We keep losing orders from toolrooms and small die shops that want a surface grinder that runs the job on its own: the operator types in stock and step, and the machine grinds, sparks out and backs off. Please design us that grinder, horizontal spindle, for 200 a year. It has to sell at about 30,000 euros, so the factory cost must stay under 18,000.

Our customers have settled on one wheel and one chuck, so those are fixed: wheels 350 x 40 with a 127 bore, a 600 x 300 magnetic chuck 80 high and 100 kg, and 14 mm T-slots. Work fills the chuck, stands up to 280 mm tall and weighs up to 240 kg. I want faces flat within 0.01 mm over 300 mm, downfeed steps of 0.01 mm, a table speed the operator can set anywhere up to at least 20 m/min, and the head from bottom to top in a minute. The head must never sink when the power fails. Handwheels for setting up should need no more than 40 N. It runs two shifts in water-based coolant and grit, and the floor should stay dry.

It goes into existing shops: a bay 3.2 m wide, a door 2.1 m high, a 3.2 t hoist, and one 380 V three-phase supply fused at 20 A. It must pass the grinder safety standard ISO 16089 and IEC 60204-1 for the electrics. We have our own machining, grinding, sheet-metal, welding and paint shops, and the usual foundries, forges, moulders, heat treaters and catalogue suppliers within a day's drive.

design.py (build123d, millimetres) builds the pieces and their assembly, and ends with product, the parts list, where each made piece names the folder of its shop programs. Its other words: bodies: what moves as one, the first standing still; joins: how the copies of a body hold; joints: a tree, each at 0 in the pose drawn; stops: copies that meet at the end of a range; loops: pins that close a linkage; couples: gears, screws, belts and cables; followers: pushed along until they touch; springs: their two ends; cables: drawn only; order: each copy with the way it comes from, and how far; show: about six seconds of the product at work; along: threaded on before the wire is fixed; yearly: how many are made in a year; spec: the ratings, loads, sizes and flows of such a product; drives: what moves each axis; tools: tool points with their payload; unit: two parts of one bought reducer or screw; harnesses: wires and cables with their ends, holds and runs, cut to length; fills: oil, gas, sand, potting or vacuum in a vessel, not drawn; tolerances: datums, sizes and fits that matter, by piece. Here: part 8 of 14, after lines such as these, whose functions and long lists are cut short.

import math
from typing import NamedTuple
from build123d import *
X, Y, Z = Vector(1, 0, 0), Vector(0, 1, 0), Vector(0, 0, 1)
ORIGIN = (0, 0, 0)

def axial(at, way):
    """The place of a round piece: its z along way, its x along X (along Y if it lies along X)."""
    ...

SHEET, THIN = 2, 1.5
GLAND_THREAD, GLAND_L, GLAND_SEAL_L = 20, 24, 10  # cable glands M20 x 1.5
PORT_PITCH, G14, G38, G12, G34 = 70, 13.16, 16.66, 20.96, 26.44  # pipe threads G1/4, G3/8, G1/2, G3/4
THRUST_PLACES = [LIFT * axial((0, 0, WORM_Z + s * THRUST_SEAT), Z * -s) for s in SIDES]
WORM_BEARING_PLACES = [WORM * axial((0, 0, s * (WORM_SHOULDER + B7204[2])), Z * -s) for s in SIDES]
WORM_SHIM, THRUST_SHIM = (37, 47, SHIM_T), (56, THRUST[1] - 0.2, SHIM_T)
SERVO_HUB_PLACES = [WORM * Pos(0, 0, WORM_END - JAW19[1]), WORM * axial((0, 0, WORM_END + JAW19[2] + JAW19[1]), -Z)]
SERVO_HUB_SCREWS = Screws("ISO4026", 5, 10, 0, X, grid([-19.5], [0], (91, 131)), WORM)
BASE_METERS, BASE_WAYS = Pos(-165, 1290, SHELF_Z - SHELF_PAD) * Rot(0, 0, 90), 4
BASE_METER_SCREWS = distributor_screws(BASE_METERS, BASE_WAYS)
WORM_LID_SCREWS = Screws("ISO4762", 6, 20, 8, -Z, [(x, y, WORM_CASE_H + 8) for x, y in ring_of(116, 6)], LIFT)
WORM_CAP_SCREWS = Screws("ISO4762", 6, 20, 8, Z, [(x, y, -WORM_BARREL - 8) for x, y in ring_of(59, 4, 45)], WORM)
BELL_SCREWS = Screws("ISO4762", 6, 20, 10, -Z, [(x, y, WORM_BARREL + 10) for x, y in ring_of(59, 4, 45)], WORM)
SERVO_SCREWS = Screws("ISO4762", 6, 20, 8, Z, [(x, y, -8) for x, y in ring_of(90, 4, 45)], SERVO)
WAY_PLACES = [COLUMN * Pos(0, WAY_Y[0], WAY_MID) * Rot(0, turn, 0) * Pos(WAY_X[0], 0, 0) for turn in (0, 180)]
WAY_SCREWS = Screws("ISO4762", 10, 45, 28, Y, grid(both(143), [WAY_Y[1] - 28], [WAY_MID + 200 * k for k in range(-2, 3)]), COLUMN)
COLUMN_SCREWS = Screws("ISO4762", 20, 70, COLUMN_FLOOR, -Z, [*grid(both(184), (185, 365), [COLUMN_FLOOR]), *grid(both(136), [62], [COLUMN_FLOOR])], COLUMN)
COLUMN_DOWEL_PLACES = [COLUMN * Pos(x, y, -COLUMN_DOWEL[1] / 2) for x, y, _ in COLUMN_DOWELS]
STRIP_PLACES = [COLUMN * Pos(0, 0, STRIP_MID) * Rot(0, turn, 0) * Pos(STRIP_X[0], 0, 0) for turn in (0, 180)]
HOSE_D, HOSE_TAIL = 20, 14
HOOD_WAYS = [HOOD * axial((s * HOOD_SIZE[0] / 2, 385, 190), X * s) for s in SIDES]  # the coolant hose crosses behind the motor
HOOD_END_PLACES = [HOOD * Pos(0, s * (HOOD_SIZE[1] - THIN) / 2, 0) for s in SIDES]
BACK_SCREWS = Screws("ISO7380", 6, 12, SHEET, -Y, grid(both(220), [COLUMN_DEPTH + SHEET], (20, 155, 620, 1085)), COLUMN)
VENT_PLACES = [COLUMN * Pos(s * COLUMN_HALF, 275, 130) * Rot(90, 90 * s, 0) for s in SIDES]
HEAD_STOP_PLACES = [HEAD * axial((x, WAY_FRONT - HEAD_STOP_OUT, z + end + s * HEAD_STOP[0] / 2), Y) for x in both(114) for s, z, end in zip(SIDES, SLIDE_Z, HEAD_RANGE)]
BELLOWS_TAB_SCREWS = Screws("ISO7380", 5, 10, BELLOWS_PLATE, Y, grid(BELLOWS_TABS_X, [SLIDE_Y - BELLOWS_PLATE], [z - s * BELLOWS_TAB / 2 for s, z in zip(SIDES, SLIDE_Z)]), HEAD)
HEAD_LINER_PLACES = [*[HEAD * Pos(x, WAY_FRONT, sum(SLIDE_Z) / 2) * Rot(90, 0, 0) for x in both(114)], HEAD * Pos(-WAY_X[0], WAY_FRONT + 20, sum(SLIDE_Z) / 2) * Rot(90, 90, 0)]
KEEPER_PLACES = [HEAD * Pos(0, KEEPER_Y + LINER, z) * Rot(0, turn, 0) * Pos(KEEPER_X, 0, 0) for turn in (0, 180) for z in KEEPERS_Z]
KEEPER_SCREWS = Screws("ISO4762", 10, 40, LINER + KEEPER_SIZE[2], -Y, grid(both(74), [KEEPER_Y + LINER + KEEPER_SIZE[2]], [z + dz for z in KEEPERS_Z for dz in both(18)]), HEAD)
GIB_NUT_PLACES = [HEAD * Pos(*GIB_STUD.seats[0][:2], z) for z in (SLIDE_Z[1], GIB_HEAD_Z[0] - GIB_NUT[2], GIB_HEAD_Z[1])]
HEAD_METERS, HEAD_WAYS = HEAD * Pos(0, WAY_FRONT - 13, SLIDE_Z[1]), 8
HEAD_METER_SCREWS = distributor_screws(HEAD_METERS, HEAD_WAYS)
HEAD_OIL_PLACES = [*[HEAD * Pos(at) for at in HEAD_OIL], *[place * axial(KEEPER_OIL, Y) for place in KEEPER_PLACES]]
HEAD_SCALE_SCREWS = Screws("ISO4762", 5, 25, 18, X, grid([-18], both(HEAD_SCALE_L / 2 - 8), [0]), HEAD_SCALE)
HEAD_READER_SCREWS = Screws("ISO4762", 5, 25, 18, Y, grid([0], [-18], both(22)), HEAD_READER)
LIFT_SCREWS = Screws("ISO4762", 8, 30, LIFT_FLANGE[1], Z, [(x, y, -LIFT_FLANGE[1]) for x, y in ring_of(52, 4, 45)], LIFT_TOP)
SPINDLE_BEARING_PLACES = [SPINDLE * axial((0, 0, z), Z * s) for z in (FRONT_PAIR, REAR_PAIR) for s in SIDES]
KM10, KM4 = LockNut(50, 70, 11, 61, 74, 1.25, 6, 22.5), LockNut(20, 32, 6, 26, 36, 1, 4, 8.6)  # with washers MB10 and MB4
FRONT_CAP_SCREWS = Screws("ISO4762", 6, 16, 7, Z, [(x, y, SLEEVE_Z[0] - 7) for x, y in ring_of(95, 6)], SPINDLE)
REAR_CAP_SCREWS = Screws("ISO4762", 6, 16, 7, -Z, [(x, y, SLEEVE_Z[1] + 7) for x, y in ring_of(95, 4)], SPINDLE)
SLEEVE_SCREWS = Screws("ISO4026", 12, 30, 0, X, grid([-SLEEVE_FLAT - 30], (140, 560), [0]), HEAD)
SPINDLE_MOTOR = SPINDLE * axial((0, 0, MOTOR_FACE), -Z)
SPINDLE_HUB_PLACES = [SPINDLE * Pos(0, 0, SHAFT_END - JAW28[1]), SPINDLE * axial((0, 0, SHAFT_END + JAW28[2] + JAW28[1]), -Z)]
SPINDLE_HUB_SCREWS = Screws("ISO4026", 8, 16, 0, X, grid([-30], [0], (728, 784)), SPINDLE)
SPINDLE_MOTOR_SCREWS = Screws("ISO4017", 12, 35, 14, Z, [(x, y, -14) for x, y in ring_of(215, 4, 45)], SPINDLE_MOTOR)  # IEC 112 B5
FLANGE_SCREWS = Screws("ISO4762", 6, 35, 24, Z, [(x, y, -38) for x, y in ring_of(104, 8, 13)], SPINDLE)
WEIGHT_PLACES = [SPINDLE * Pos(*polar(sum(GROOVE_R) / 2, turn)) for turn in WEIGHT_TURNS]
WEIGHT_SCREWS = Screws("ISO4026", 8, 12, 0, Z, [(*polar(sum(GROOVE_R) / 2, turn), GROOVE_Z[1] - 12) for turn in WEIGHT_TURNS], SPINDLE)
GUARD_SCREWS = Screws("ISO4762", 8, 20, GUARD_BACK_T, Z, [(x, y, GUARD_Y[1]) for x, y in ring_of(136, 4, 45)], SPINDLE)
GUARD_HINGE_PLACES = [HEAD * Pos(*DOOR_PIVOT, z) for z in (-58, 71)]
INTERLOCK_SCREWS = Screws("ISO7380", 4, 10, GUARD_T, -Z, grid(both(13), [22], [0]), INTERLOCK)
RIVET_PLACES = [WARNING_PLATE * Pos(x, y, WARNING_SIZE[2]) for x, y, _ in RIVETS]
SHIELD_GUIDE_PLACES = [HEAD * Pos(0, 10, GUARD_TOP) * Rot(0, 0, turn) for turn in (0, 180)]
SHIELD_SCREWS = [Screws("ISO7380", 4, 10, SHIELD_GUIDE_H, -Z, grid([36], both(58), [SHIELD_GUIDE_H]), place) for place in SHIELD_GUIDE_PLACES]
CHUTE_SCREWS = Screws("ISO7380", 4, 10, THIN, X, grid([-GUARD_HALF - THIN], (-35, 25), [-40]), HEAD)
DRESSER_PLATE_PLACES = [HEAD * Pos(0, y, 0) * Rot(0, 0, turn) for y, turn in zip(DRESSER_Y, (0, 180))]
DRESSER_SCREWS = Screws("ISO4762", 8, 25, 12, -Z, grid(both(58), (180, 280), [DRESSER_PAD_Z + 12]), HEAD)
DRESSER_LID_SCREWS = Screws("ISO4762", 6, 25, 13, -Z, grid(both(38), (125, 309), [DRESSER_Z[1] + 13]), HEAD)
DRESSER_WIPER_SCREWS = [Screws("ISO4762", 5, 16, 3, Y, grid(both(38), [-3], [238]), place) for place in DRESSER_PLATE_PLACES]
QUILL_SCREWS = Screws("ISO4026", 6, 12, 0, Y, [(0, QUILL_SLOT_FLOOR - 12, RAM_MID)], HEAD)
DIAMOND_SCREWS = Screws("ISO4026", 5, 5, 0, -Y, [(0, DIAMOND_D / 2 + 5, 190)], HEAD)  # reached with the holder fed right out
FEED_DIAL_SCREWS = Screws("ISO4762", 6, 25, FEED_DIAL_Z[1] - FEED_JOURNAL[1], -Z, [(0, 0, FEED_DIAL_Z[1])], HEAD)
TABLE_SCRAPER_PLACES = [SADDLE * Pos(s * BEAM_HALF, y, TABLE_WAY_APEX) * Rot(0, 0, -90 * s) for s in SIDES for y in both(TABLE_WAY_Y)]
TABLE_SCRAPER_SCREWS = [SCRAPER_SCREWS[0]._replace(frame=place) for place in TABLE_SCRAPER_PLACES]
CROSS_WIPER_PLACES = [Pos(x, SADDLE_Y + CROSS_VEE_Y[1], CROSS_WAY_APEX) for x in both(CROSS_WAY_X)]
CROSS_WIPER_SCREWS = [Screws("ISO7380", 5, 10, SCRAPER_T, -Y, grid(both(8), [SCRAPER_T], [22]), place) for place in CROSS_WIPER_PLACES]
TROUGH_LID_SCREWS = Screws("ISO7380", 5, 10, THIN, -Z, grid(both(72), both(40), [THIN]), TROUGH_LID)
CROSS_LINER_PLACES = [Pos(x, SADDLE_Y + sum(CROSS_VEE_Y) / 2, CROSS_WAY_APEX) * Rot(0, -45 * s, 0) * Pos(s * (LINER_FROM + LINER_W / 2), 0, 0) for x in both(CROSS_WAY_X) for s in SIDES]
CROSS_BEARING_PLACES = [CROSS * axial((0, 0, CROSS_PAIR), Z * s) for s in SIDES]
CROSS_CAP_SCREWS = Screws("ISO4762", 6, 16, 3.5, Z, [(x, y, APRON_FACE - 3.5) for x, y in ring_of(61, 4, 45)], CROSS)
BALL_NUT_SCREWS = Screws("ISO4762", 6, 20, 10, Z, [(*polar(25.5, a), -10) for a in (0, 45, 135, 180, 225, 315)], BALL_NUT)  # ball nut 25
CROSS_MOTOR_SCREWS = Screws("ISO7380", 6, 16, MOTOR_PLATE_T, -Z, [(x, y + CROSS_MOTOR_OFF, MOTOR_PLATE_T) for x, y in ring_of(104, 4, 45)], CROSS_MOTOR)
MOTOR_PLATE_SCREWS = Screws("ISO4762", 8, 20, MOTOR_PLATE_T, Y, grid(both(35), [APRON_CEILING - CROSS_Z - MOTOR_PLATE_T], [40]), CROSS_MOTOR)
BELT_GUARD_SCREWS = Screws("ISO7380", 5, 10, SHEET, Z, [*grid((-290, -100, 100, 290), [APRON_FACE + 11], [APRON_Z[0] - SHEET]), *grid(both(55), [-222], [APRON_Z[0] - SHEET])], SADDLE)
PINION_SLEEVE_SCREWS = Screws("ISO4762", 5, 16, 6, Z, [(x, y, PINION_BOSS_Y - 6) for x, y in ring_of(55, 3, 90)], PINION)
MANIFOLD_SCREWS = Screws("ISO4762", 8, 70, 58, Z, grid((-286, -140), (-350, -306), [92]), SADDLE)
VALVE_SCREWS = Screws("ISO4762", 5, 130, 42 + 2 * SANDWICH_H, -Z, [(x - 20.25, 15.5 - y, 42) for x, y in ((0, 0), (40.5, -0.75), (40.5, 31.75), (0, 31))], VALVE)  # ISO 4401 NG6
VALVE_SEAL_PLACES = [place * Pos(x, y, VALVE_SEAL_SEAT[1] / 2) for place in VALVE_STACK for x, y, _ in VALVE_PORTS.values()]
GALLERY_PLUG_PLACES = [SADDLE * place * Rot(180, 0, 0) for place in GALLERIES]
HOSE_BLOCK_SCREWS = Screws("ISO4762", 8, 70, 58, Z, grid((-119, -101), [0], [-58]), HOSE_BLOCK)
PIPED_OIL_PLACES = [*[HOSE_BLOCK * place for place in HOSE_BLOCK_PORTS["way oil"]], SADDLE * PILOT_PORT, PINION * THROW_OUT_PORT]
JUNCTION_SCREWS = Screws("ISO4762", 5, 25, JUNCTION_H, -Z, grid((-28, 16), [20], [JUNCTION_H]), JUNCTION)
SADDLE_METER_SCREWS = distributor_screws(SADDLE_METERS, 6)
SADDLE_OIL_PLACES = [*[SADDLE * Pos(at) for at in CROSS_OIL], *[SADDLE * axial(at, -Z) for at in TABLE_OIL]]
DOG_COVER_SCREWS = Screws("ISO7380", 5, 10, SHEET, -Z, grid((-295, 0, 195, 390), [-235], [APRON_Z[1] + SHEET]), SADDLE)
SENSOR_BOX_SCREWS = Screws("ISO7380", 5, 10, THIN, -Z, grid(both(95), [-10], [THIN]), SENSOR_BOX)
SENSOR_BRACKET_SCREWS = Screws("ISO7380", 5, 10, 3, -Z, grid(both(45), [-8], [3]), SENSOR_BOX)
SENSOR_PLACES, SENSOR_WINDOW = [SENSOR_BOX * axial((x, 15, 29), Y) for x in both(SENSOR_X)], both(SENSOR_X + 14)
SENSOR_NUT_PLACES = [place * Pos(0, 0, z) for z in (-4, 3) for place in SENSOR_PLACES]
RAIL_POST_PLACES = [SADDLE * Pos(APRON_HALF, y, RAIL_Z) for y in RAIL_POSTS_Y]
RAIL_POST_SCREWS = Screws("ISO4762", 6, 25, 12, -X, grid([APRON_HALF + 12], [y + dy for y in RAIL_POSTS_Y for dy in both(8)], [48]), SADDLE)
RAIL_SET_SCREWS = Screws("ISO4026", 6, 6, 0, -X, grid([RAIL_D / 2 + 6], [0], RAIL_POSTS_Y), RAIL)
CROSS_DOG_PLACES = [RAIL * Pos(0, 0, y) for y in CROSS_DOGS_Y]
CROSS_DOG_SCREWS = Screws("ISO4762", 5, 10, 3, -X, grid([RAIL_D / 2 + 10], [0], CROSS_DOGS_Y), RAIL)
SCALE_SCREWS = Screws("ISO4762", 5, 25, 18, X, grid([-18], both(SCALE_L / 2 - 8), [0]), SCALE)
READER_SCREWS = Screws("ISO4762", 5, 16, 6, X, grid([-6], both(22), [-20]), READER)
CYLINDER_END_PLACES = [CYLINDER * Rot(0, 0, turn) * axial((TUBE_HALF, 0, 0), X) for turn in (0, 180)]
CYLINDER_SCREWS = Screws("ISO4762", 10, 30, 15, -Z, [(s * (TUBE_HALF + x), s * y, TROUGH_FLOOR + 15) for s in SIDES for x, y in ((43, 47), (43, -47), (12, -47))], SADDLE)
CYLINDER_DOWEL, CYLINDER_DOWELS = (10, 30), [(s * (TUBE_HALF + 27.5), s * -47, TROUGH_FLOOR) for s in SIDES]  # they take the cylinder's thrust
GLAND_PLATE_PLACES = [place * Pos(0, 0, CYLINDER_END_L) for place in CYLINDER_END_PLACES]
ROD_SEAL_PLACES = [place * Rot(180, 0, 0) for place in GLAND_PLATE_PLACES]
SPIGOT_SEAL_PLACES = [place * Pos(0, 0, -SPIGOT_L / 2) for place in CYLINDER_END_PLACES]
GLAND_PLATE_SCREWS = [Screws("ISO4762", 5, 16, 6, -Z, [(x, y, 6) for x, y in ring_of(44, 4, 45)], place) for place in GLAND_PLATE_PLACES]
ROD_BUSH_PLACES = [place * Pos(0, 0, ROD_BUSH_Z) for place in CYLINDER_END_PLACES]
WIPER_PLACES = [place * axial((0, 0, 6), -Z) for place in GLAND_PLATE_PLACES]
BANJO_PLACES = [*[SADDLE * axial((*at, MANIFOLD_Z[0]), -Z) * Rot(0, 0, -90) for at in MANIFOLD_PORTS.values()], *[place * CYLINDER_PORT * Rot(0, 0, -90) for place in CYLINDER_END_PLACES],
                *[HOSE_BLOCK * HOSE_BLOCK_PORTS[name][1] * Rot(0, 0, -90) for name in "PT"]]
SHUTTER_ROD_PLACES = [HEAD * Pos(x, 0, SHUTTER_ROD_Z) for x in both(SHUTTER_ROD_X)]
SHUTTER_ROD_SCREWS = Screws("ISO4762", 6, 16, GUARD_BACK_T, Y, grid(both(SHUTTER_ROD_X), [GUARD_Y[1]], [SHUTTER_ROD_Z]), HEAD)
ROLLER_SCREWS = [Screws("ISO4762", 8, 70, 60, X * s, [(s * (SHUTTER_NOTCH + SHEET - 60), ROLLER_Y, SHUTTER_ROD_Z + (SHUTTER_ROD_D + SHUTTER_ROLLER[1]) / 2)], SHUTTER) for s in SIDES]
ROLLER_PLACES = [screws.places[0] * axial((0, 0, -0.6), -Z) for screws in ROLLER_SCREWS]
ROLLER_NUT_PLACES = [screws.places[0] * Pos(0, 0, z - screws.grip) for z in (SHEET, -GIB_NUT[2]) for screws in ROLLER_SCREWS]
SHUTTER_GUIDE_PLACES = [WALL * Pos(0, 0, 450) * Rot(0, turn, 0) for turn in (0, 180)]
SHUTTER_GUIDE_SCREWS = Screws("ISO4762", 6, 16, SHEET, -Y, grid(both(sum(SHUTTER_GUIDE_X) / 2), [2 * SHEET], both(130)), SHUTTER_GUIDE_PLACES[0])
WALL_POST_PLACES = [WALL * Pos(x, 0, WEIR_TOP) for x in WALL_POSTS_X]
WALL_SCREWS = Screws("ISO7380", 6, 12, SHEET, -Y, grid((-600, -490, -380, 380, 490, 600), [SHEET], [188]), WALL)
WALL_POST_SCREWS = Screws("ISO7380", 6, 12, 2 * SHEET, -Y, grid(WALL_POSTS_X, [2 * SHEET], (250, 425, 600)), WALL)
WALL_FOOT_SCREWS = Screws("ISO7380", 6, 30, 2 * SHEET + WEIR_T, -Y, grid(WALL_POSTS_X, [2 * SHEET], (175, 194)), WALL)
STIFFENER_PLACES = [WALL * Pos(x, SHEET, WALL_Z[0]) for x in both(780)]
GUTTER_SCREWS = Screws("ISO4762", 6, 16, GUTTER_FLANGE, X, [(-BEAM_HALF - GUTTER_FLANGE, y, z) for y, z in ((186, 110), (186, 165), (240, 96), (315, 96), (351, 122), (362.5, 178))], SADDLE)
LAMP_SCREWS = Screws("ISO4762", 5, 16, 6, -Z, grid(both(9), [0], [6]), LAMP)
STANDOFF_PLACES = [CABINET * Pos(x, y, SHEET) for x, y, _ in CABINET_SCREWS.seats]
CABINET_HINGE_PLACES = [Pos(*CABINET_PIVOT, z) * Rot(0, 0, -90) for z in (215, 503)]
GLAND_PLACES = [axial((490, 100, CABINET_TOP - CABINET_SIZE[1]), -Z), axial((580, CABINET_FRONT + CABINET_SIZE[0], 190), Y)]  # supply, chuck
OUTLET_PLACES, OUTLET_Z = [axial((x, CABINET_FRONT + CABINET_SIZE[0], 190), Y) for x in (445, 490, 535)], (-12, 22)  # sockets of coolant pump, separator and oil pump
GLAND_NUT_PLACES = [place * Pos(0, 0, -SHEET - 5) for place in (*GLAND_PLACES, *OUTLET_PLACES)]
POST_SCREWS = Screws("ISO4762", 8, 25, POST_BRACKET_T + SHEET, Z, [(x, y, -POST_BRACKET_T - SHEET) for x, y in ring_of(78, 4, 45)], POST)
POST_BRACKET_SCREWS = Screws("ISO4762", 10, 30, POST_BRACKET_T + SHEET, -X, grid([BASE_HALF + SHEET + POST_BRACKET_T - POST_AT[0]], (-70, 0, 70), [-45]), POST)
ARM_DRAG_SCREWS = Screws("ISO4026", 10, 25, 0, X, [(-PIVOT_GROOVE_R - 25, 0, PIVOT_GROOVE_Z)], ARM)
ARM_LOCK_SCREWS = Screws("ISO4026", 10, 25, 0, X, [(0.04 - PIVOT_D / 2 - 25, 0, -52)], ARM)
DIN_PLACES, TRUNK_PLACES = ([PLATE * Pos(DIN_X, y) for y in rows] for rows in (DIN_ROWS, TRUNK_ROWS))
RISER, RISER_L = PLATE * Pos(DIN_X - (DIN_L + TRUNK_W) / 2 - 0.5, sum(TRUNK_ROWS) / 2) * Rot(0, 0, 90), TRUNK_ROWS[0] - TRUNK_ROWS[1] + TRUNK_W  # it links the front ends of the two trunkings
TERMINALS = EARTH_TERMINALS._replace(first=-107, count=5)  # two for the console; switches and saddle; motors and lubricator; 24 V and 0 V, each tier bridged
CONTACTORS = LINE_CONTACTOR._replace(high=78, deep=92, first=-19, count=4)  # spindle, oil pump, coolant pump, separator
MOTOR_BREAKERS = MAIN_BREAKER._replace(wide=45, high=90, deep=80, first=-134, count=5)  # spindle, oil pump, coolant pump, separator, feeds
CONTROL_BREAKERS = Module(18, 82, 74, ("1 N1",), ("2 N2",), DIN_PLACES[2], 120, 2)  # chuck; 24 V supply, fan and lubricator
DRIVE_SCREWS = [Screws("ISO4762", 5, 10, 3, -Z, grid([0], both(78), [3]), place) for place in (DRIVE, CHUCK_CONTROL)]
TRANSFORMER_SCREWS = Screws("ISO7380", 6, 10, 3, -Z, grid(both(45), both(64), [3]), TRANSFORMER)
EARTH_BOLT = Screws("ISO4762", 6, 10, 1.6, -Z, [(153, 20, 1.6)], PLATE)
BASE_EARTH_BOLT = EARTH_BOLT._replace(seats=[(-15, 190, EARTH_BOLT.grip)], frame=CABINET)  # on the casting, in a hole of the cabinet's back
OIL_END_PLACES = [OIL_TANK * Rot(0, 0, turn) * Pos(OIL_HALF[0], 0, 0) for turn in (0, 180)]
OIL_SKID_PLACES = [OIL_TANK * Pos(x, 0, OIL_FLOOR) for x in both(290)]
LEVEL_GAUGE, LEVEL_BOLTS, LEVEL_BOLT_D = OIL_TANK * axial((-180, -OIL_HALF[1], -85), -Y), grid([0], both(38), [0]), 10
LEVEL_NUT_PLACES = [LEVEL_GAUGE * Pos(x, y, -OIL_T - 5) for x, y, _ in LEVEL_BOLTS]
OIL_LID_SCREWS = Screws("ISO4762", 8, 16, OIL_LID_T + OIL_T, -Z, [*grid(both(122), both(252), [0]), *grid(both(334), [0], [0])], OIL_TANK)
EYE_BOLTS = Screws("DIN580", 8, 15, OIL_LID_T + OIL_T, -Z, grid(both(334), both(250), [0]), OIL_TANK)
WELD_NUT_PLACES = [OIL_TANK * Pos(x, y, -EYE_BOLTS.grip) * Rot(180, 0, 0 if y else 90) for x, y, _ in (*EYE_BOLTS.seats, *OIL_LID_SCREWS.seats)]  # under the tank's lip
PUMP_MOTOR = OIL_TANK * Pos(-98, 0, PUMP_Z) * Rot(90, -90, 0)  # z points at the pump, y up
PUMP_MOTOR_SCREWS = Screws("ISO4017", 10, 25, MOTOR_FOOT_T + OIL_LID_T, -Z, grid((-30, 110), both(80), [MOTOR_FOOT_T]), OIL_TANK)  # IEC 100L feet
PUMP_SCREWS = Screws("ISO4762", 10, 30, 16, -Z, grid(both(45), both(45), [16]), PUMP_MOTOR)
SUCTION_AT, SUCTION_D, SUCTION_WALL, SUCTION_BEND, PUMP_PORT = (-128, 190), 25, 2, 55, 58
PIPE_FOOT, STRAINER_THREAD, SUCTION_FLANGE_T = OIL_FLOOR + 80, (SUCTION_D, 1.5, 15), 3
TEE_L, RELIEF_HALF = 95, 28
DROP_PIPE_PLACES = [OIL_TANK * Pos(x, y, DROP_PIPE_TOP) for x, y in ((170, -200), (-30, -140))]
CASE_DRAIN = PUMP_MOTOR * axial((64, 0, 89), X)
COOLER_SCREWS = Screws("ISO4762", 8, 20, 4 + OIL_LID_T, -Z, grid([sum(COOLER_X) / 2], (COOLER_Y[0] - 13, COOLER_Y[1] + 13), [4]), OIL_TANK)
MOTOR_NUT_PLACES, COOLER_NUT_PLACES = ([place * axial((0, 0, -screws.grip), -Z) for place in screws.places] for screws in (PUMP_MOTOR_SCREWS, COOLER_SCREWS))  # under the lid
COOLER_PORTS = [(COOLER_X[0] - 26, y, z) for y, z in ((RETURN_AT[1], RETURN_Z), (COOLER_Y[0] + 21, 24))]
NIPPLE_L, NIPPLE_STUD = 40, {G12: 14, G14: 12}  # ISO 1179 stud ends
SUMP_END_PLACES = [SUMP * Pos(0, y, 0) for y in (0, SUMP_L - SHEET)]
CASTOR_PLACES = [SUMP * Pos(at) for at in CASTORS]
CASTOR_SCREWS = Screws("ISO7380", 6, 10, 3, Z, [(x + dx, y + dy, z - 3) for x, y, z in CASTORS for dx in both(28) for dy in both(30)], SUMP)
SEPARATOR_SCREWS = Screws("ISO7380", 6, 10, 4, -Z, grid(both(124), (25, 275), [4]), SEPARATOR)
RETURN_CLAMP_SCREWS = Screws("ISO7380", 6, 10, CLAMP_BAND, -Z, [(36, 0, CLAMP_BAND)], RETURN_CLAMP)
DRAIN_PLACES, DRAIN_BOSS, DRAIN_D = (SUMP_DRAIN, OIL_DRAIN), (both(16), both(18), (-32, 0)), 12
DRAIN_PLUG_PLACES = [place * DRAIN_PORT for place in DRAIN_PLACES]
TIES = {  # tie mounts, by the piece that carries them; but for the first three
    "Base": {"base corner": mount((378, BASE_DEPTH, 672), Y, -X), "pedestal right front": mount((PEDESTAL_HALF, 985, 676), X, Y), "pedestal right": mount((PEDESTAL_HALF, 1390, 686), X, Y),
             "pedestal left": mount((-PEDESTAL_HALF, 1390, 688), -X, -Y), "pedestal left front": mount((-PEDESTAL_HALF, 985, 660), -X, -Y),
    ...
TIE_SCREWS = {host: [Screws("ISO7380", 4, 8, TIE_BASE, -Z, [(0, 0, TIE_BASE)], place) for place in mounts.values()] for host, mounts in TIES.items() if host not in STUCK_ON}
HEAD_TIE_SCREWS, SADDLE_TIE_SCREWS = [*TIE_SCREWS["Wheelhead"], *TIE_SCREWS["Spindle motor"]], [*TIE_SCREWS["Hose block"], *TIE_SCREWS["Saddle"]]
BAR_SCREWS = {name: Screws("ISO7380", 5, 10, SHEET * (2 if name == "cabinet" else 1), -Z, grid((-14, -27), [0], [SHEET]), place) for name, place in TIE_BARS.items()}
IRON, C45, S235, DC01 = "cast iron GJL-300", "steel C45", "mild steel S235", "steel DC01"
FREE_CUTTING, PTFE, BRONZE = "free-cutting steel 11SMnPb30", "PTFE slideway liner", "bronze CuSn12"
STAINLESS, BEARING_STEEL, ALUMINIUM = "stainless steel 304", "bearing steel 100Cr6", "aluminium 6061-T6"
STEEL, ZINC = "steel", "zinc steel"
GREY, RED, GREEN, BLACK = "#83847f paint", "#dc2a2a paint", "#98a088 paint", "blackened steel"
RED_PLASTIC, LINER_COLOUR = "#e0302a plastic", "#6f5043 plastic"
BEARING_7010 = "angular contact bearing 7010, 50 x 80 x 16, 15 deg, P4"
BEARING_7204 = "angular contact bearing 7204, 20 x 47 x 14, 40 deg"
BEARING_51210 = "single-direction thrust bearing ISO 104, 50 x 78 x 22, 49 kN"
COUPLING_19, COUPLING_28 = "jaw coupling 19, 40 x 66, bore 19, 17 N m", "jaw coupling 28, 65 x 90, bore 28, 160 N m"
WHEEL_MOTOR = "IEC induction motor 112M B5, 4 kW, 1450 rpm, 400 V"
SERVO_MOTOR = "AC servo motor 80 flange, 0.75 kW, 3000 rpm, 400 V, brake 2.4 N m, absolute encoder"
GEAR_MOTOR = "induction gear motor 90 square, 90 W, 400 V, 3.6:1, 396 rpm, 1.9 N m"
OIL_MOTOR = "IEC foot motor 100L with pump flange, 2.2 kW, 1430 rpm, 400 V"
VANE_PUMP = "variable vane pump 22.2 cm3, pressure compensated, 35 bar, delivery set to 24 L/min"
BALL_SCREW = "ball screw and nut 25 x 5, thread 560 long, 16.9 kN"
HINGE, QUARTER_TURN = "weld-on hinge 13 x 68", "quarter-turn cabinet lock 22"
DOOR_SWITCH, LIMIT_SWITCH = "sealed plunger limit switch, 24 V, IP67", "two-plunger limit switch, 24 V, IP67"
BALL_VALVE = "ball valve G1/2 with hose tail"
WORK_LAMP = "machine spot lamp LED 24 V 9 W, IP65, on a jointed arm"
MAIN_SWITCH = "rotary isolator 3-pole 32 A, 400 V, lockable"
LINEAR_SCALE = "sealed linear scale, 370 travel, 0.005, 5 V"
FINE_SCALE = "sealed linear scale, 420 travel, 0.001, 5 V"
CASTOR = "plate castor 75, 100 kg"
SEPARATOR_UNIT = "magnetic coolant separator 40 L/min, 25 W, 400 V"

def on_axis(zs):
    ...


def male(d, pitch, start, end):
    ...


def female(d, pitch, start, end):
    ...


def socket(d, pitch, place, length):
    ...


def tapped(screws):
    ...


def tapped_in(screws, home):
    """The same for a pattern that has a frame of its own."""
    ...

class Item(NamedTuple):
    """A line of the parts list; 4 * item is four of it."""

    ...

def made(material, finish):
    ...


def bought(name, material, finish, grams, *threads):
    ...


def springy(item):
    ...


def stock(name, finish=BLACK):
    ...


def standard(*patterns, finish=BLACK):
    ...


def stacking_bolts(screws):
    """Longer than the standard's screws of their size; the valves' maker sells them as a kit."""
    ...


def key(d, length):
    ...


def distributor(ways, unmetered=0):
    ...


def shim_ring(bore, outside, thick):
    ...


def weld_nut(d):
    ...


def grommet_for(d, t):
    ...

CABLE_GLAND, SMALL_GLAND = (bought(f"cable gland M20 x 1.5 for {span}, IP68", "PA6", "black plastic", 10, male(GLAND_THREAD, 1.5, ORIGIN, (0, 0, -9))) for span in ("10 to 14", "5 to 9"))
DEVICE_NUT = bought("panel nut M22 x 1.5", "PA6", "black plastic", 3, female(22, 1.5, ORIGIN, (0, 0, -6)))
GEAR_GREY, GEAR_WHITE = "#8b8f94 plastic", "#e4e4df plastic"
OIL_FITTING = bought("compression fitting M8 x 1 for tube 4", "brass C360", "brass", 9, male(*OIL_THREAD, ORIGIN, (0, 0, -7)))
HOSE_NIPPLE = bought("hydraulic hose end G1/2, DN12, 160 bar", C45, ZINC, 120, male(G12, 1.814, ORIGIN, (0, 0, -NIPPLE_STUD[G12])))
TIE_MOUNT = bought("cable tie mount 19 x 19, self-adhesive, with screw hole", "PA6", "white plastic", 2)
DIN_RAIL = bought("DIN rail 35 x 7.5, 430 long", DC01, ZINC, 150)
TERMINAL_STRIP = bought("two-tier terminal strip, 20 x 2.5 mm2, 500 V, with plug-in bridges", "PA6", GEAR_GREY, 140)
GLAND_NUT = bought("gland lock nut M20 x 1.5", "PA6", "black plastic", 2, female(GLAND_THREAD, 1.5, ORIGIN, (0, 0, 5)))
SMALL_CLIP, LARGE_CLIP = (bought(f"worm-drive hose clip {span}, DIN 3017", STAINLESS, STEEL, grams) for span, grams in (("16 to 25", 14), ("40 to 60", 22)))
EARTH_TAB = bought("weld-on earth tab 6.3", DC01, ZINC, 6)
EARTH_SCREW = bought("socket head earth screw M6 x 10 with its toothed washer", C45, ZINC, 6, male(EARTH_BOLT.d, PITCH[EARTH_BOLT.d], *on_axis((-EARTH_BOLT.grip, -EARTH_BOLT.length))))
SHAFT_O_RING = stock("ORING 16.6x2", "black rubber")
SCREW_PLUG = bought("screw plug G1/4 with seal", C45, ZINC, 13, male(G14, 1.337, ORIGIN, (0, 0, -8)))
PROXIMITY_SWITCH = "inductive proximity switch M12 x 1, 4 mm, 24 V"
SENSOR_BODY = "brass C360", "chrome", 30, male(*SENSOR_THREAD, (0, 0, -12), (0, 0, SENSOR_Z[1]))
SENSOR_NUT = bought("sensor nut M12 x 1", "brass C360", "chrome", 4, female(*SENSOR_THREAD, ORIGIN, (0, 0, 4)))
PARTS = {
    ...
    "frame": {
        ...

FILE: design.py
        "Worm shaft seal": bought("rotary shaft seal 20 x 35 x 7, type A, nbr", "rubber NBR", "black rubber", 5),
        "Oil fitting": 2 * OIL_FITTING,
        "Base oil distributor": distributor(BASE_WAYS, unmetered=2),
        "Cap screw M5x25": standard(BASE_METER_SCREWS, HEAD_SCALE_SCREWS),
        "Worm case lid": made(IRON, GREY),

        "Feed flange screw": standard(WORM_LID_SCREWS, WORM_CAP_SCREWS, BELL_SCREWS, SERVO_SCREWS, BALL_NUT_SCREWS),
        "Thrust bearing housing washer": len(THRUST_PLACES) * bought(BEARING_51210, BEARING_STEEL, STEEL, 130),
        "Feed bearing outer ring": len(WORM_BEARING_PLACES) * bought(BEARING_7204, BEARING_STEEL, STEEL, 50),
        "Worm bearing cap": made(C45, BLACK),
        "Worm shim": shim_ring(*WORM_SHIM),
        "Thrust shim": made(DC01, STEEL),
        "Servo bell": made(ALUMINIUM, "aluminium"),
        "Servo motor": bought(SERVO_MOTOR, ALUMINIUM, "black paint", 3450),
        "Column": made(IRON, GREY),
        "Column screw": standard(COLUMN_SCREWS),
        "Column dowel": len(COLUMN_DOWEL_PLACES) * stock("ISO2338 16x60", STEEL),
        "Column way": len(WAY_PLACES) * made(C45, STEEL),
        "Column way screw": standard(WAY_SCREWS),
        "Head stop pin": len(HEAD_STOP_PLACES) * stock("ISO2338 12x40", STEEL),
        "Column strip": len(STRIP_PLACES) * made(DC01, GREY),
        "Column brow": made(DC01, GREY),
        "Lower bellows": bought("flat concertina way cover 300 wide, 78 to 580 long", "rubber CR", "black rubber", 500),
        "Upper bellows": bought("flat concertina way cover 300 wide, 70 to 520 long", "rubber CR", "black rubber", 450),
        "Column back": made(DC01, GREY),
        "Button screw M6x12": standard(BACK_SCREWS),
        "Motor hood": made(DC01, GREY),
        "Motor hood end": len(HOOD_END_PLACES) * made(DC01, GREY),
        "Hood grommet": len(HOOD_WAYS) * grommet_for(HOSE_D, THIN),
        "Column vent": len(VENT_PLACES) * made(DC01, GREY),
        "Cross nut bracket": made(IRON, STEEL),
        "Cross ball nut": bought(BALL_SCREW, BEARING_STEEL, STEEL, 380),
        "Cross limit switch": bought(LIMIT_SWITCH, "aluminium A380", "black paint", 450),
        "Scale reader": bought(LINEAR_SCALE, ALUMINIUM, "aluminium", 150),
        "Vertical scale": bought(FINE_SCALE, ALUMINIUM, "aluminium", 560),
        "Cap screw M5x16": standard(READER_SCREWS),
        "Cabinet": made(DC01, GREY),
        "Cabinet roof": made(DC01, GREY),
        "Cabinet floor": made(DC01, GREY),
        "Duct grommet": bought("sleeve grommet for hole 50", "rubber EPDM", "black rubber", 14),
        "Mounting plate": made(S235, ZINC),
        "Plate standoff": len(STANDOFF_PLACES) * made(FREE_CUTTING, ZINC),
        "DIN rail": len(DIN_PLACES) * DIN_RAIL,
        "Trunking": len(TRUNK_PLACES) * bought("slotted wiring duct 25 x 60, 430 long", "PVC", GEAR_GREY, 90),
        "Riser trunking": bought(f"slotted wiring duct 25 x 60, {RISER_L} long", "PVC", GEAR_GREY, 40),
        "Earth terminal strip": bought("two-tier earth terminal strip, 20 x 4 mm2", "PA6", "#8fb52a plastic", 150),
        "Terminal strip": len(TERMINALS.places) * TERMINAL_STRIP,
        "Controller": bought("PLC 24 V, 24 inputs, 16 outputs of 2 A, pulse output, analogue input, Ethernet", "PC-ABS", GEAR_GREY, 420),
        "Safety relay": bought("safety relay 24 V, two channels, instant and delayed contacts", "PA6", "#f0c020 plastic", 190),
        "Contactor": len(CONTACTORS.places) * bought("contactor 380 V 12 A with 1 NO and 2 NC mirror contacts, coil 24 V", "PA6", GEAR_GREY, 360),
        "Line contactor": bought("contactor 380 V 25 A with mirror contact, coil 24 V", "PA6", GEAR_GREY, 420),
        "Spindle brake": bought("DC injection braking unit for 4 kW, 380 V", "PA6", GEAR_GREY, 450),
        "Cross starter": bought("solid-state reversing starter with braking and overload trip, 380 V 2 A", "PA6", GEAR_GREY, 220),
        "Main breaker": bought("circuit breaker, three poles, 380 V D20", "PA6", GEAR_WHITE, 330),
        "Overload breaker": len(MOTOR_BREAKERS.places) * bought("circuit breaker with adjustable overload trip, three poles, 380 V, screw clamp terminals", "PA6", GEAR_WHITE, 280),
        "Busbar": bought("three-phase comb busbar for five breakers, 63 A, with feed terminal", "PA6", GEAR_GREY, 110),
        "Transformer breaker": bought("circuit breaker, two poles, 380 V D4", "PA6", GEAR_WHITE, 220),
        "Control breaker": len(CONTROL_BREAKERS.places) * bought("circuit breaker, one pole and neutral, 230 V C3", "PA6", GEAR_WHITE, 120),
        "Power supply": bought("rail power supply 230 V to 24 V DC, 120 W", ALUMINIUM, "aluminium", 550),
        "Servo drive": bought("servo drive 380 V three-phase, 750 W, with safe torque off", ALUMINIUM, "black plastic", 1300),
        "Chuck control": bought("chuck power supply 230 V to 110 V DC 2 A, with demagnetiser and current monitor", ALUMINIUM, "black plastic", 700),
        "Cap screw M5x10": standard(*DRIVE_SCREWS, finish=ZINC),
        "Transformer": bought("control transformer 380 V to 230 V, 1000 VA, with earthing link", "electrical steel M400-50A", "dark grey paint", 11500),
        "Earth bolt": Item(EARTH_SCREW.entry, 2, (EARTH_BOLT, BASE_EARTH_BOLT)),
        "Earth tab": EARTH_TAB,
        "Cabinet hinge pin half": len(CABINET_HINGE_PLACES) * bought(f"{HINGE}, right", S235, GREY, 45),
        "Isolator": bought(MAIN_SWITCH, "PA6", "#f0c020 plastic", 60, male(22, 1.5, ORIGIN, (0, 0, -40))),
        "Device nut": DEVICE_NUT,
        "Isolator switch block": bought("switch block for centre mounting, three poles, 380 V 25 A", "PA6", GEAR_GREY, 120, female(22, 1.5, ORIGIN, (0, 0, -13))),
        "Cable gland": (len(GLAND_PLACES) + 1) * CABLE_GLAND,
        "Outlet": len(OUTLET_PLACES) * bought("panel socket M23, 6 poles, 630 V 20 A, thread M20 x 1.5", "brass C360", "chrome", 60, male(GLAND_THREAD, 1.5, ORIGIN, (0, 0, OUTLET_Z[0]))),
        "Cable gland nut": len(GLAND_NUT_PLACES) * GLAND_NUT,
        "Cabinet fan": bought("snap-in filter fan for cut-out 92, 230 V 12 W, 25 m3/h, IP54", "ABS", "#c9cbc8 plastic", 400),
        "Cabinet vent": bought("snap-in outlet filter for cut-out 92, IP54", "ABS", "#c9cbc8 plastic", 70),
        "Post bracket": made(S235, ZINC),
        "Post grommet": bought("split strain-relief grommet for a loom and a cable, hole 40, plate 14", "rubber NBR", "black rubber", 24),
        "Cap screw M10x30": standard(POST_BRACKET_SCREWS, PUMP_SCREWS),
        "Arm post": made(S235, GREY),
        "Cap screw M8x25": standard(POST_SCREWS),
        "Drag screw": standard(ARM_DRAG_SCREWS, ARM_LOCK_SCREWS),
        "Oil tank": made(S235, GREY),
        "Oil tank end": len(OIL_END_PLACES) * made(S235, GREY),
        "Oil tank skid": len(OIL_SKID_PLACES) * made(S235, GREY),
        "Oil baffle": made(S235, GREY),
        "Oil level gauge": bought("oil level gauge 76 with thermometer, M10", "PC", "clear", 110, *[male(LEVEL_BOLT_D, 1.5, at, Vector(at) - Z * 14) for at in LEVEL_BOLTS]),
        "Level gauge nut": len(LEVEL_NUT_PLACES) * stock("ISO4035 M10", ZINC),
        "Weld nut": len(WELD_NUT_PLACES + COOLER_NUT_PLACES) * weld_nut(OIL_LID_SCREWS.d),
        "Large weld nut": len(MOTOR_NUT_PLACES) * weld_nut(PUMP_MOTOR_SCREWS.d),
        "Oil tank lid": made(S235, GREY),
        "Drop pipe": len(DROP_PIPE_PLACES) * made(S235, GREY),
        "Cap screw M8x16": standard(OIL_LID_SCREWS, finish=ZINC),
        "Eye bolt": len(EYE_BOLTS.places) * bought("lifting eye bolt DIN 580, M8", C45, ZINC, 55, male(8, 1.25, ORIGIN, (0, 0, -EYE_BOLTS.length))),
        "Pump motor": bought(OIL_MOTOR, "cast iron", GREY, 28200, *tapped(PUMP_SCREWS)),
        "Pump motor bolt": standard(PUMP_MOTOR_SCREWS, finish=ZINC),
        "Vane pump": bought(VANE_PUMP, "cast iron", GREEN, 7500, female(G34, 1.814, (-PUMP_PORT, 0, 30), (17 - PUMP_PORT, 0, 30)), female(G12, 1.814, (PUMP_PORT, 0, 30), (PUMP_PORT - 17, 0, 30)),
                            socket(G14, 1.337, PUMP_MOTOR.inverse() * CASE_DRAIN, -NIPPLE_STUD[G14])),
        "Suction fitting": bought("tube fitting G3/4 for tube 25", C45, "brass", 130, male(G34, 1.814, ORIGIN, (0, 0, -15))),
        "Suction pipe": made(S235, ZINC),
        "Suction flange": made(S235, GREY),
        "Suction grommet": bought("pipe grommet 25 for hole 31, plate 3", "rubber NBR", "black rubber", 4),
        "Suction strainer": bought("suction strainer 60, 125 um, 40 L/min, M25 x 1.5", STAINLESS, STAINLESS, 150, female(*STRAINER_THREAD[:2], ORIGIN, (0, 0, 12))),
        "Gauge tee": bought("gauge tee G1/2 with port G1/4", C45, ZINC, 300, male(G12, 1.814, ORIGIN, (0, 0, -14)), female(G14, 1.337, (0, 28, 75), (0, 16, 75)),
                            male(G12, 1.814, *on_axis((TEE_L, TEE_L + 12)))),
        "Relief valve": bought("in-line relief valve G1/2, 40 L/min, 10 to 70 bar", C45, ZINC, 800, *[female(G12, 1.814, way * RELIEF_HALF, way * (RELIEF_HALF - 14)) for way in (X, Y, -Y)]),
        "Pressure gauge": bought("pressure gauge 63, 0 to 60 bar, G1/4", STAINLESS, "chrome", 200, male(G14, 1.337, ORIGIN, (0, 0, -12))),
        "Filler breather": bought("filler breather 80 with strainer", DC01, "chrome", 250),
        "Oil cooler": bought("air oil cooler for a motor's fan, 30 L/min, G1/2", ALUMINIUM, "#a9adb3 paint", 3500, *[socket(G12, 1.814, axial(at, X), 18) for at in COOLER_PORTS]),
        "Cap screw M8x20": standard(COOLER_SCREWS, finish=ZINC),
        "Return elbow": bought("elbow tube fitting G1/2 for tube 18", C45, "brass", 220, male(G12, 1.814, (31, 0, 0), (45, 0, 0))),
        "Return pipe": made(S235, ZINC),
        "Return grommet": bought("pipe grommet 18 for hole 24, plate 5", "rubber NBR", "black rubber", 4),
        "Coolant tank": made(S235, GREY),
        "Coolant tank end": len(SUMP_END_PLACES) * made(S235, GREY),
        "Coolant baffle": made(S235, GREY),
        "Castor bearer": len(CASTOR_PLACES) * made(S235, GREY),
        "Castor fork": len(CASTOR_PLACES) * bought(CASTOR, DC01, ZINC, 280),
        "Castor wheel": len(CASTOR_PLACES) * bought(CASTOR, "PA6", "#7a2030 plastic", 140),
        "Button screw M6x10": standard(CASTOR_SCREWS, TRANSFORMER_SCREWS, SEPARATOR_SCREWS, RETURN_CLAMP_SCREWS, finish=ZINC),
        "Tank handle": bought("weld-on folding chest handle 94", S235, ZINC, 130),
        "Drain boss": len(DRAIN_PLACES) * made(S235, GREY),
        "Drain plug": len(DRAIN_PLUG_PLACES) * bought("screw plug G3/8", "brass C360", "brass", 25, male(G38, 1.337, ORIGIN, (0, 0, -12))),
        "Coolant deck": made(S235, GREY),
        "Coolant pump": bought("immersion coolant pump 125 W, 400 V, 40 L/min", "cast iron", "#3c3c40 paint", 6500),
        "Magnetic separator": bought(SEPARATOR_UNIT, S235, GREY, 18000),
        "Separator drive": bought(SEPARATOR_UNIT, ALUMINIUM, "#55584f paint", 5000),
        "Return hose clamp": bought("rubber-lined P-clip DIN 3016 for 50, band 20", DC01, ZINC, 45),
        "Coolant hose clip": SMALL_CLIP,
        "Return hose clip": LARGE_CLIP,
    },
    "worm wheel": {
        "Worm wheel": made(BRONZE, "bronze"),
        "Thrust bearing shaft washer": len(THRUST_PLACES) * bought(BEARING_51210, BEARING_STEEL, STEEL, 240),
    },
    "worm": {
        "Worm": made("nitriding steel 31CrMoV9", STEEL),
        "Feed bearing inner ring": len(WORM_BEARING_PLACES) * bought(BEARING_7204, BEARING_STEEL, STEEL, 60),
        "Feed key": key(19, 20),
        "Servo coupling hub": len(SERVO_HUB_PLACES) * bought(COUPLING_19, ALUMINIUM, "aluminium", 70, female(5, 0.8, (-20, 0, 13), (-9.5, 0, 13))),
        "Servo coupling spider": bought(COUPLING_19, "rubber PU", RED_PLASTIC, 8),
        "Servo coupling set screw": standard(SERVO_HUB_SCREWS),
        "Servo motor shaft": bought(SERVO_MOTOR, C45, STEEL, 350),
    },
    "head": {
        "Elevating screw": made(C45, STEEL),
        "Elevating flange": made(C45, BLACK),
        "Elevating screw pin": stock("ISO2338 8x32", STEEL),
        "Elevating flange screw": standard(LIFT_SCREWS),
        "Wheelhead": made(IRON, GREY),
        "Head way liner": len(HEAD_LINER_PLACES) * made(PTFE, LINER_COLOUR),
        "Gib": made(IRON, STEEL),
        "Gib stud": stock("ROD M8x80"),
        "Nut M8": len(GIB_NUT_PLACES) * stock("ISO4032 M8"),
        "Head oil distributor": distributor(HEAD_WAYS),
        "Cap screw M5x25": standard(HEAD_METER_SCREWS, HEAD_READER_SCREWS),
        "Vertical scale reader": bought(FINE_SCALE, ALUMINIUM, "aluminium", 280),
        "Oil fitting": len(HEAD_OIL_PLACES) * OIL_FITTING,
        "Keeper": len(KEEPER_PLACES) * made(IRON, STEEL),
        "Keeper liner": len(KEEPER_PLACES) * made(PTFE, LINER_COLOUR),
        "Keeper shim": len(KEEPER_PLACES) * made(DC01, STEEL),
        "Keeper screw": standard(KEEPER_SCREWS),
        "Cover screw": standard(BELLOWS_TAB_SCREWS, BAR_SCREWS["motor"]),
        "Spindle sleeve": made(C45, STEEL),
        "Sleeve set screw": standard(SLEEVE_SCREWS),
        "Spindle bearing outer ring": len(SPINDLE_BEARING_PLACES) * bought(BEARING_7010, BEARING_STEEL, STEEL, 110),
        "Spindle front cap": made(C45, BLACK),
        "Cap screw M6x16": standard(FRONT_CAP_SCREWS, REAR_CAP_SCREWS, SHUTTER_ROD_SCREWS),
        "Shutter rod": len(SHUTTER_ROD_PLACES) * made(C45, BLACK),
        "Spindle rear cap": made(C45, BLACK),
        "Spindle motor": bought(WHEEL_MOTOR, ALUMINIUM, GREY, 33400, *[thread for screws in (BAR_SCREWS["motor"], *TIE_SCREWS["Spindle motor"]) for thread in tapped_in(screws, SPINDLE_MOTOR)]),
        "Tie bar": made(DC01, ZINC),
        "Tie mount": len(HEAD_TIE_SCREWS) * TIE_MOUNT,
        "Button screw M4x8": standard(*HEAD_TIE_SCREWS, finish=ZINC),
        "Spindle motor screw": standard(SPINDLE_MOTOR_SCREWS),
        "Wheel guard band": made(S235, RED),
        "Wheel guard back": made(S235, RED),
        "Wheel guard baffle": made(S235, RED),
        "Wheel guard lug": made(S235, RED),
        "Cap screw M8x20": standard(GUARD_SCREWS, finish=ZINC),
        "Small cable gland": SMALL_GLAND,
        "Cable gland": CABLE_GLAND,
        "Cable gland nut": GLAND_NUT,
        "Pipe block": made(S235, RED),
        "Guard hinge pin half": len(GUARD_HINGE_PLACES) * bought(f"{HINGE}, left", S235, RED, 45),
        "Shield guide": len(SHIELD_GUIDE_PLACES) * made(S235, BLACK),
        "Button screw M4x10": standard(*SHIELD_SCREWS, CHUTE_SCREWS, INTERLOCK_SCREWS),
        "Spark chute": made(STAINLESS, STAINLESS),
        "Door interlock switch": bought(DOOR_SWITCH, "zinc", ZINC, 70, *tapped(INTERLOCK_SCREWS)),
        "Coolant pipe": made(STAINLESS, "chrome"),
        "Pipe clamp knob": bought("star knob 40 with stud M8 x 22", "bakelite", "black plastic", 35, male(8, 1.25, ORIGIN, (0, 0, 22))),
        "Coolant nozzle": bought("flat coolant nozzle G1/2, 28 wide", STAINLESS, STAINLESS, 120, female(G12, 1.814, (0, 0, 12), ORIGIN)),
        "Coolant valve": bought(BALL_VALVE, "brass CW617N", "brass", 170, female(G12, 1.814, (0, 0, -32), (0, 0, -20))),
        "Coolant hose clip": SMALL_CLIP,
        "Dresser body": made(IRON, GREY),
        "Cap screw M8x25": standard(DRESSER_SCREWS),
        "Dresser lid": made(IRON, GREY),
        "Cap screw M6x25": standard(DRESSER_LID_SCREWS),
        "Dresser stop pin": stock("ISO2338 8x24", STEEL),
        "Dresser end plate": len(DRESSER_PLATE_PLACES) * made(S235, BLACK),
        "Cap screw M5x16": standard(*DRESSER_WIPER_SCREWS),
    },

    "spindle": {
        "Spindle shaft": made("alloy steel 42CrMo4", STEEL),
        "Spindle bearing inner ring": len(SPINDLE_BEARING_PLACES) * bought(BEARING_7010, BEARING_STEEL, STEEL, 140),
        "Spindle spacer": made(C45, STEEL),
        "Spindle lock nut": bought("slotted lock nut KM10, M50 x 1.5", C45, BLACK, 140, female(KM10.d, 1.5, *on_axis((KM10.washer, KM10.washer + KM10.high)))),
        "Spindle tab washer": bought("tab washer MB10, DIN 5406", DC01, STEEL, 16),
        "Spindle key": key(28, 28),
        "Spindle coupling hub": len(SPINDLE_HUB_PLACES) * bought(COUPLING_28, ALUMINIUM, "aluminium", 280, female(8, 1.25, (-32.5, 0, 17), (-14, 0, 17))),
        "Spindle coupling spider": bought(COUPLING_28, "rubber PU", RED_PLASTIC, 30),
        "Hub set screw": standard(SPINDLE_HUB_SCREWS),
        "Spindle motor shaft": bought(WHEEL_MOTOR, C45, STEEL, 1600),
        "Wheel hub": made(C45, BLACK),
        "Grinding wheel": bought("grinding wheel 350 x 40 x 127, WA46L5V, 35 m/s", "alumina", "#ece8e0 plastic", 7200),
        "Wheel clamp ring": made(C45, BLACK),
        "Wheel flange screw": standard(FLANGE_SCREWS),
        "Balance weight": len(WEIGHT_PLACES) * made(C45, BLACK),
        "Balance weight set screw": standard(WEIGHT_SCREWS),
        "Spindle nut": made(C45, BLACK),
    },
    "coolant lever": {
        "Coolant valve lever": bought(BALL_VALVE, "brass CW617N", "black paint", 35),
    },
    "guard door": {
        "Guard door": made(S235, RED),
        "Warning plate": made("aluminium 5052-H32", "#dfb548 paint"),
        "Warning plate rivet": len(RIVET_PLACES) * bought("round head grooved pin ISO 8746, 2 x 5", "cold-heading steel C10C", ZINC, 0.2),
        "Guard hinge socket half": len(GUARD_HINGE_PLACES) * bought(f"{HINGE}, left", S235, RED, 30),
    },
    "door screw": {
        "Door screw": made(FREE_CUTTING, "chrome"),
        "Door screw clip": stock("DIN6799 6"),
    },
    "dresser ram": {
        "Dresser ram": made(C45, STEEL),
        "Set screw M6x12": standard(QUILL_SCREWS),
    },
    "slot shield": {
        "Slot shield": made(DC01, BLACK),
    },
    "dresser quill": {
        "Dresser quill": made(C45, "chrome"),
        "Quill pin": bought("half-length grooved pin ISO 8745, 4 x 10", FREE_CUTTING, STEEL, 1),
    },
    "dresser feed": {
        "Dresser feed screw": made(C45, STEEL),
        "Dresser dial": made(FREE_CUTTING, "chrome"),
        "Cap screw M6x25": standard(FEED_DIAL_SCREWS),
        "Shaft O-ring": SHAFT_O_RING,
    },
    "diamond holder": {
        "Diamond holder": made(C45, STEEL),
        "Shaft O-ring": SHAFT_O_RING,
        "Diamond set screw": standard(DIAMOND_SCREWS),
        "Dressing diamond": bought("single-point dressing diamond, 0.5 carat, shank 8", C45, STEEL, 10),
    },
    "dresser lever": {
        "Dresser pinion": made(C45, STEEL),
        "Dresser axle": made(C45, BLACK),
        "Dresser axle circlip": springy(bought("external circlip DIN 471, 14 x 1", "spring steel", BLACK, 0.8)),
        "Dresser lever": made(C45, "chrome"),
        "Dresser knob": bought("ball knob DIN 319, 32, M8", "bakelite", "black plastic", 22, female(8, 1.25, ORIGIN, (0, 0, 16))),
    },
    "saddle": {
        "Saddle": made(IRON, GREY),
        "Cross way liner": len(CROSS_LINER_PLACES) * made(PTFE, LINER_COLOUR),
        "Cross way wiper": len(CROSS_WIPER_PLACES) * made("acetal (POM)", "black plastic"),
        "Trough lid": made(DC01, ZINC),
        "Feed bearing outer ring": len(CROSS_BEARING_PLACES) * bought(BEARING_7204, BEARING_STEEL, STEEL, 50),
        "Cross bearing cap": made(C45, BLACK),
        "Cap screw M6x16": standard(CROSS_CAP_SCREWS, GUTTER_SCREWS, SHUTTER_GUIDE_SCREWS),
        "Cross motor plate": made(S235, ZINC),
        "Cap screw M8x20": standard(MOTOR_PLATE_SCREWS, finish=ZINC),
        "Cross motor": bought(GEAR_MOTOR, ALUMINIUM, GREY, 4370, *tapped(CROSS_MOTOR_SCREWS)),
        "Cross motor screw": standard(CROSS_MOTOR_SCREWS),
        "Belt guard": made(DC01, GREY),
        "Cross belt": bought("timing belt 400-5M-15", "rubber CR", "black rubber", 22),
        "Pinion sleeve": made(IRON, BLACK),
        "Cap screw M5x16": standard(PINION_SLEEVE_SCREWS, *GLAND_PLATE_SCREWS, LAMP_SCREWS),
        "Pinion spring": made("spring steel", STEEL),
        "Valve manifold": made(C45, BLACK),
        "Cap screw M8x70": standard(MANIFOLD_SCREWS, HOSE_BLOCK_SCREWS),
        "Hose block": made(ALUMINIUM, "aluminium"),
        "Hose nipple": 2 * HOSE_NIPPLE,
        "Tie mount": (len(SADDLE_TIE_SCREWS) + len(TIES["Right splash wall"])) * TIE_MOUNT,
        "Button screw M4x8": standard(*SADDLE_TIE_SCREWS, finish=ZINC),
        "Brake valve": bought("sandwich cross-port relief valve NG6, A to B and B to A, set to 50 bar, 40 L/min", "cast iron", "black paint", 1300),
        "Bypass valve": bought("sandwich solenoid valve NG6, 2/2 between A and B, normally shut, 24 V 20 W", "cast iron", "black paint", 1400),
        "Directional valve": bought("solenoid directional valve NG6, 4/3 closed centre, soft shift, 24 V 30 W, 60 L/min", "cast iron", "black paint", 2000),
        "Directional valve screw": stacking_bolts(VALVE_SCREWS),
        "Valve O-ring": len(VALVE_SEAL_PLACES) * stock("ORING 8.5x1.8", "black rubber"),
        "Screw plug": len(GALLERY_PLUG_PLACES) * SCREW_PLUG,
        "Banjo fitting": len(BANJO_PLACES) * bought("banjo hose fitting G3/8, DN10, 160 bar", C45, ZINC, 110, male(G38, 1.337, ORIGIN, (0, 0, -10))),
        "Junction box": bought("sensor and actuator box, 6 sockets M12, with master cable, 24 V, IP67", "PBT-GF30", "black plastic", 160),
        "Small cable gland": SMALL_GLAND,
        "Saddle oil distributor": distributor(6),
        "Cap screw M5x25": standard(SADDLE_METER_SCREWS, SCALE_SCREWS, JUNCTION_SCREWS),
        "Oil fitting": len(SADDLE_OIL_PLACES + PIPED_OIL_PLACES) * OIL_FITTING,
        "Dowel 6x20": stock("ISO2338 6x20", STEEL),
        "Dog cover": made(DC01, GREY),
        "Table way scraper": len(TABLE_SCRAPER_PLACES) * made("acetal (POM)", "black plastic"),
        "Cover screw": standard(DOG_COVER_SCREWS, BELT_GUARD_SCREWS, SENSOR_BOX_SCREWS, SENSOR_BRACKET_SCREWS, *TABLE_SCRAPER_SCREWS, TROUGH_LID_SCREWS, *CROSS_WIPER_SCREWS),
        "Sensor cover": made(DC01, GREY),
        "Sensor bracket": made(S235, ZINC),
        "Proximity switch": len(SENSOR_PLACES) * bought(PROXIMITY_SWITCH, *SENSOR_BODY),
        "Proximity switch nut": len(SENSOR_NUT_PLACES) * SENSOR_NUT,
        "Stop rail": made(C45, "chrome"),
        "Rail post": len(RAIL_POST_PLACES) * made(C45, BLACK),
        "Cap screw M6x25": standard(RAIL_POST_SCREWS),
        "Rail set screw": standard(RAIL_SET_SCREWS),
        "Cross dog": len(CROSS_DOG_PLACES) * made(C45, BLACK),
        "Cap screw M5x10": standard(CROSS_DOG_SCREWS, finish=ZINC),
        "Cross scale": bought(LINEAR_SCALE, ALUMINIUM, "aluminium", 450),
        "Cylinder tube": made("structural steel S355", GREEN),
        "Cylinder end": len(CYLINDER_END_PLACES) * made(IRON, GREEN),
        "Cap screw M10x30": standard(CYLINDER_SCREWS),
        "Cylinder dowel": len(CYLINDER_DOWELS) * stock("ISO2338 10x30", STEEL),
        "Cylinder O-ring": len(SPIGOT_SEAL_PLACES) * stock("ORING 35x3", "black rubber"),
        "Rod seal": len(ROD_SEAL_PLACES) * bought("rod seal U-cup 20 x 28 x 5", "rubber PU", "blue plastic", 2),
        "Gland plate": len(GLAND_PLATE_PLACES) * made(C45, BLACK),
        "Rod wiper": len(WIPER_PLACES) * bought("rod wiper 20 x 28 x 4, press-in", "rubber PU", "blue plastic", 3),
        "Rod bush": len(ROD_BUSH_PLACES) * bought("wrapped bronze bush 20 x 23 x 15, ISO 3547", "phosphor bronze", "bronze", 13),
        "Left splash wall": made(DC01, GREY),
        "Right splash wall": made(DC01, GREY),
        "Middle splash wall": made(DC01, GREY),
        "Shutter guide": len(SHUTTER_GUIDE_PLACES) * made("acetal (POM)", "black plastic"),
        "Button screw M6x12": standard(WALL_SCREWS, WALL_POST_SCREWS),
        "Wall post": len(WALL_POST_PLACES) * made(S235, GREY),
        "Wall post screw": standard(WALL_FOOT_SCREWS),
        "Wall stiffener": len(STIFFENER_PLACES) * made(S235, GREY),
        "Left drip lip": made(DC01, GREY),
        "Middle drip lip": made(DC01, GREY),
        "Drip trough": made(DC01, GREY),
        "Gutter": made(DC01, GREY),
        "Gutter end": made(DC01, GREY),
        "Gutter flange": made(S235, GREY),
        "Gutter spout": made(S235, GREY),
        "Return hose clip": LARGE_CLIP,
        "Lamp arm": bought(WORK_LAMP, ALUMINIUM, "black paint", 350),
        "Lamp head": bought(WORK_LAMP, ALUMINIUM, "chrome", 550),
    },
    "shutter": {
        "Shutter": made(DC01, "black paint"),
        "Shutter roller": len(ROLLER_PLACES) * made("acetal (POM)", "black plastic"),
        "Cap screw M8x70": standard(*ROLLER_SCREWS),
        "Nut M8": len(ROLLER_NUT_PLACES) * stock("ISO4032 M8"),
    },
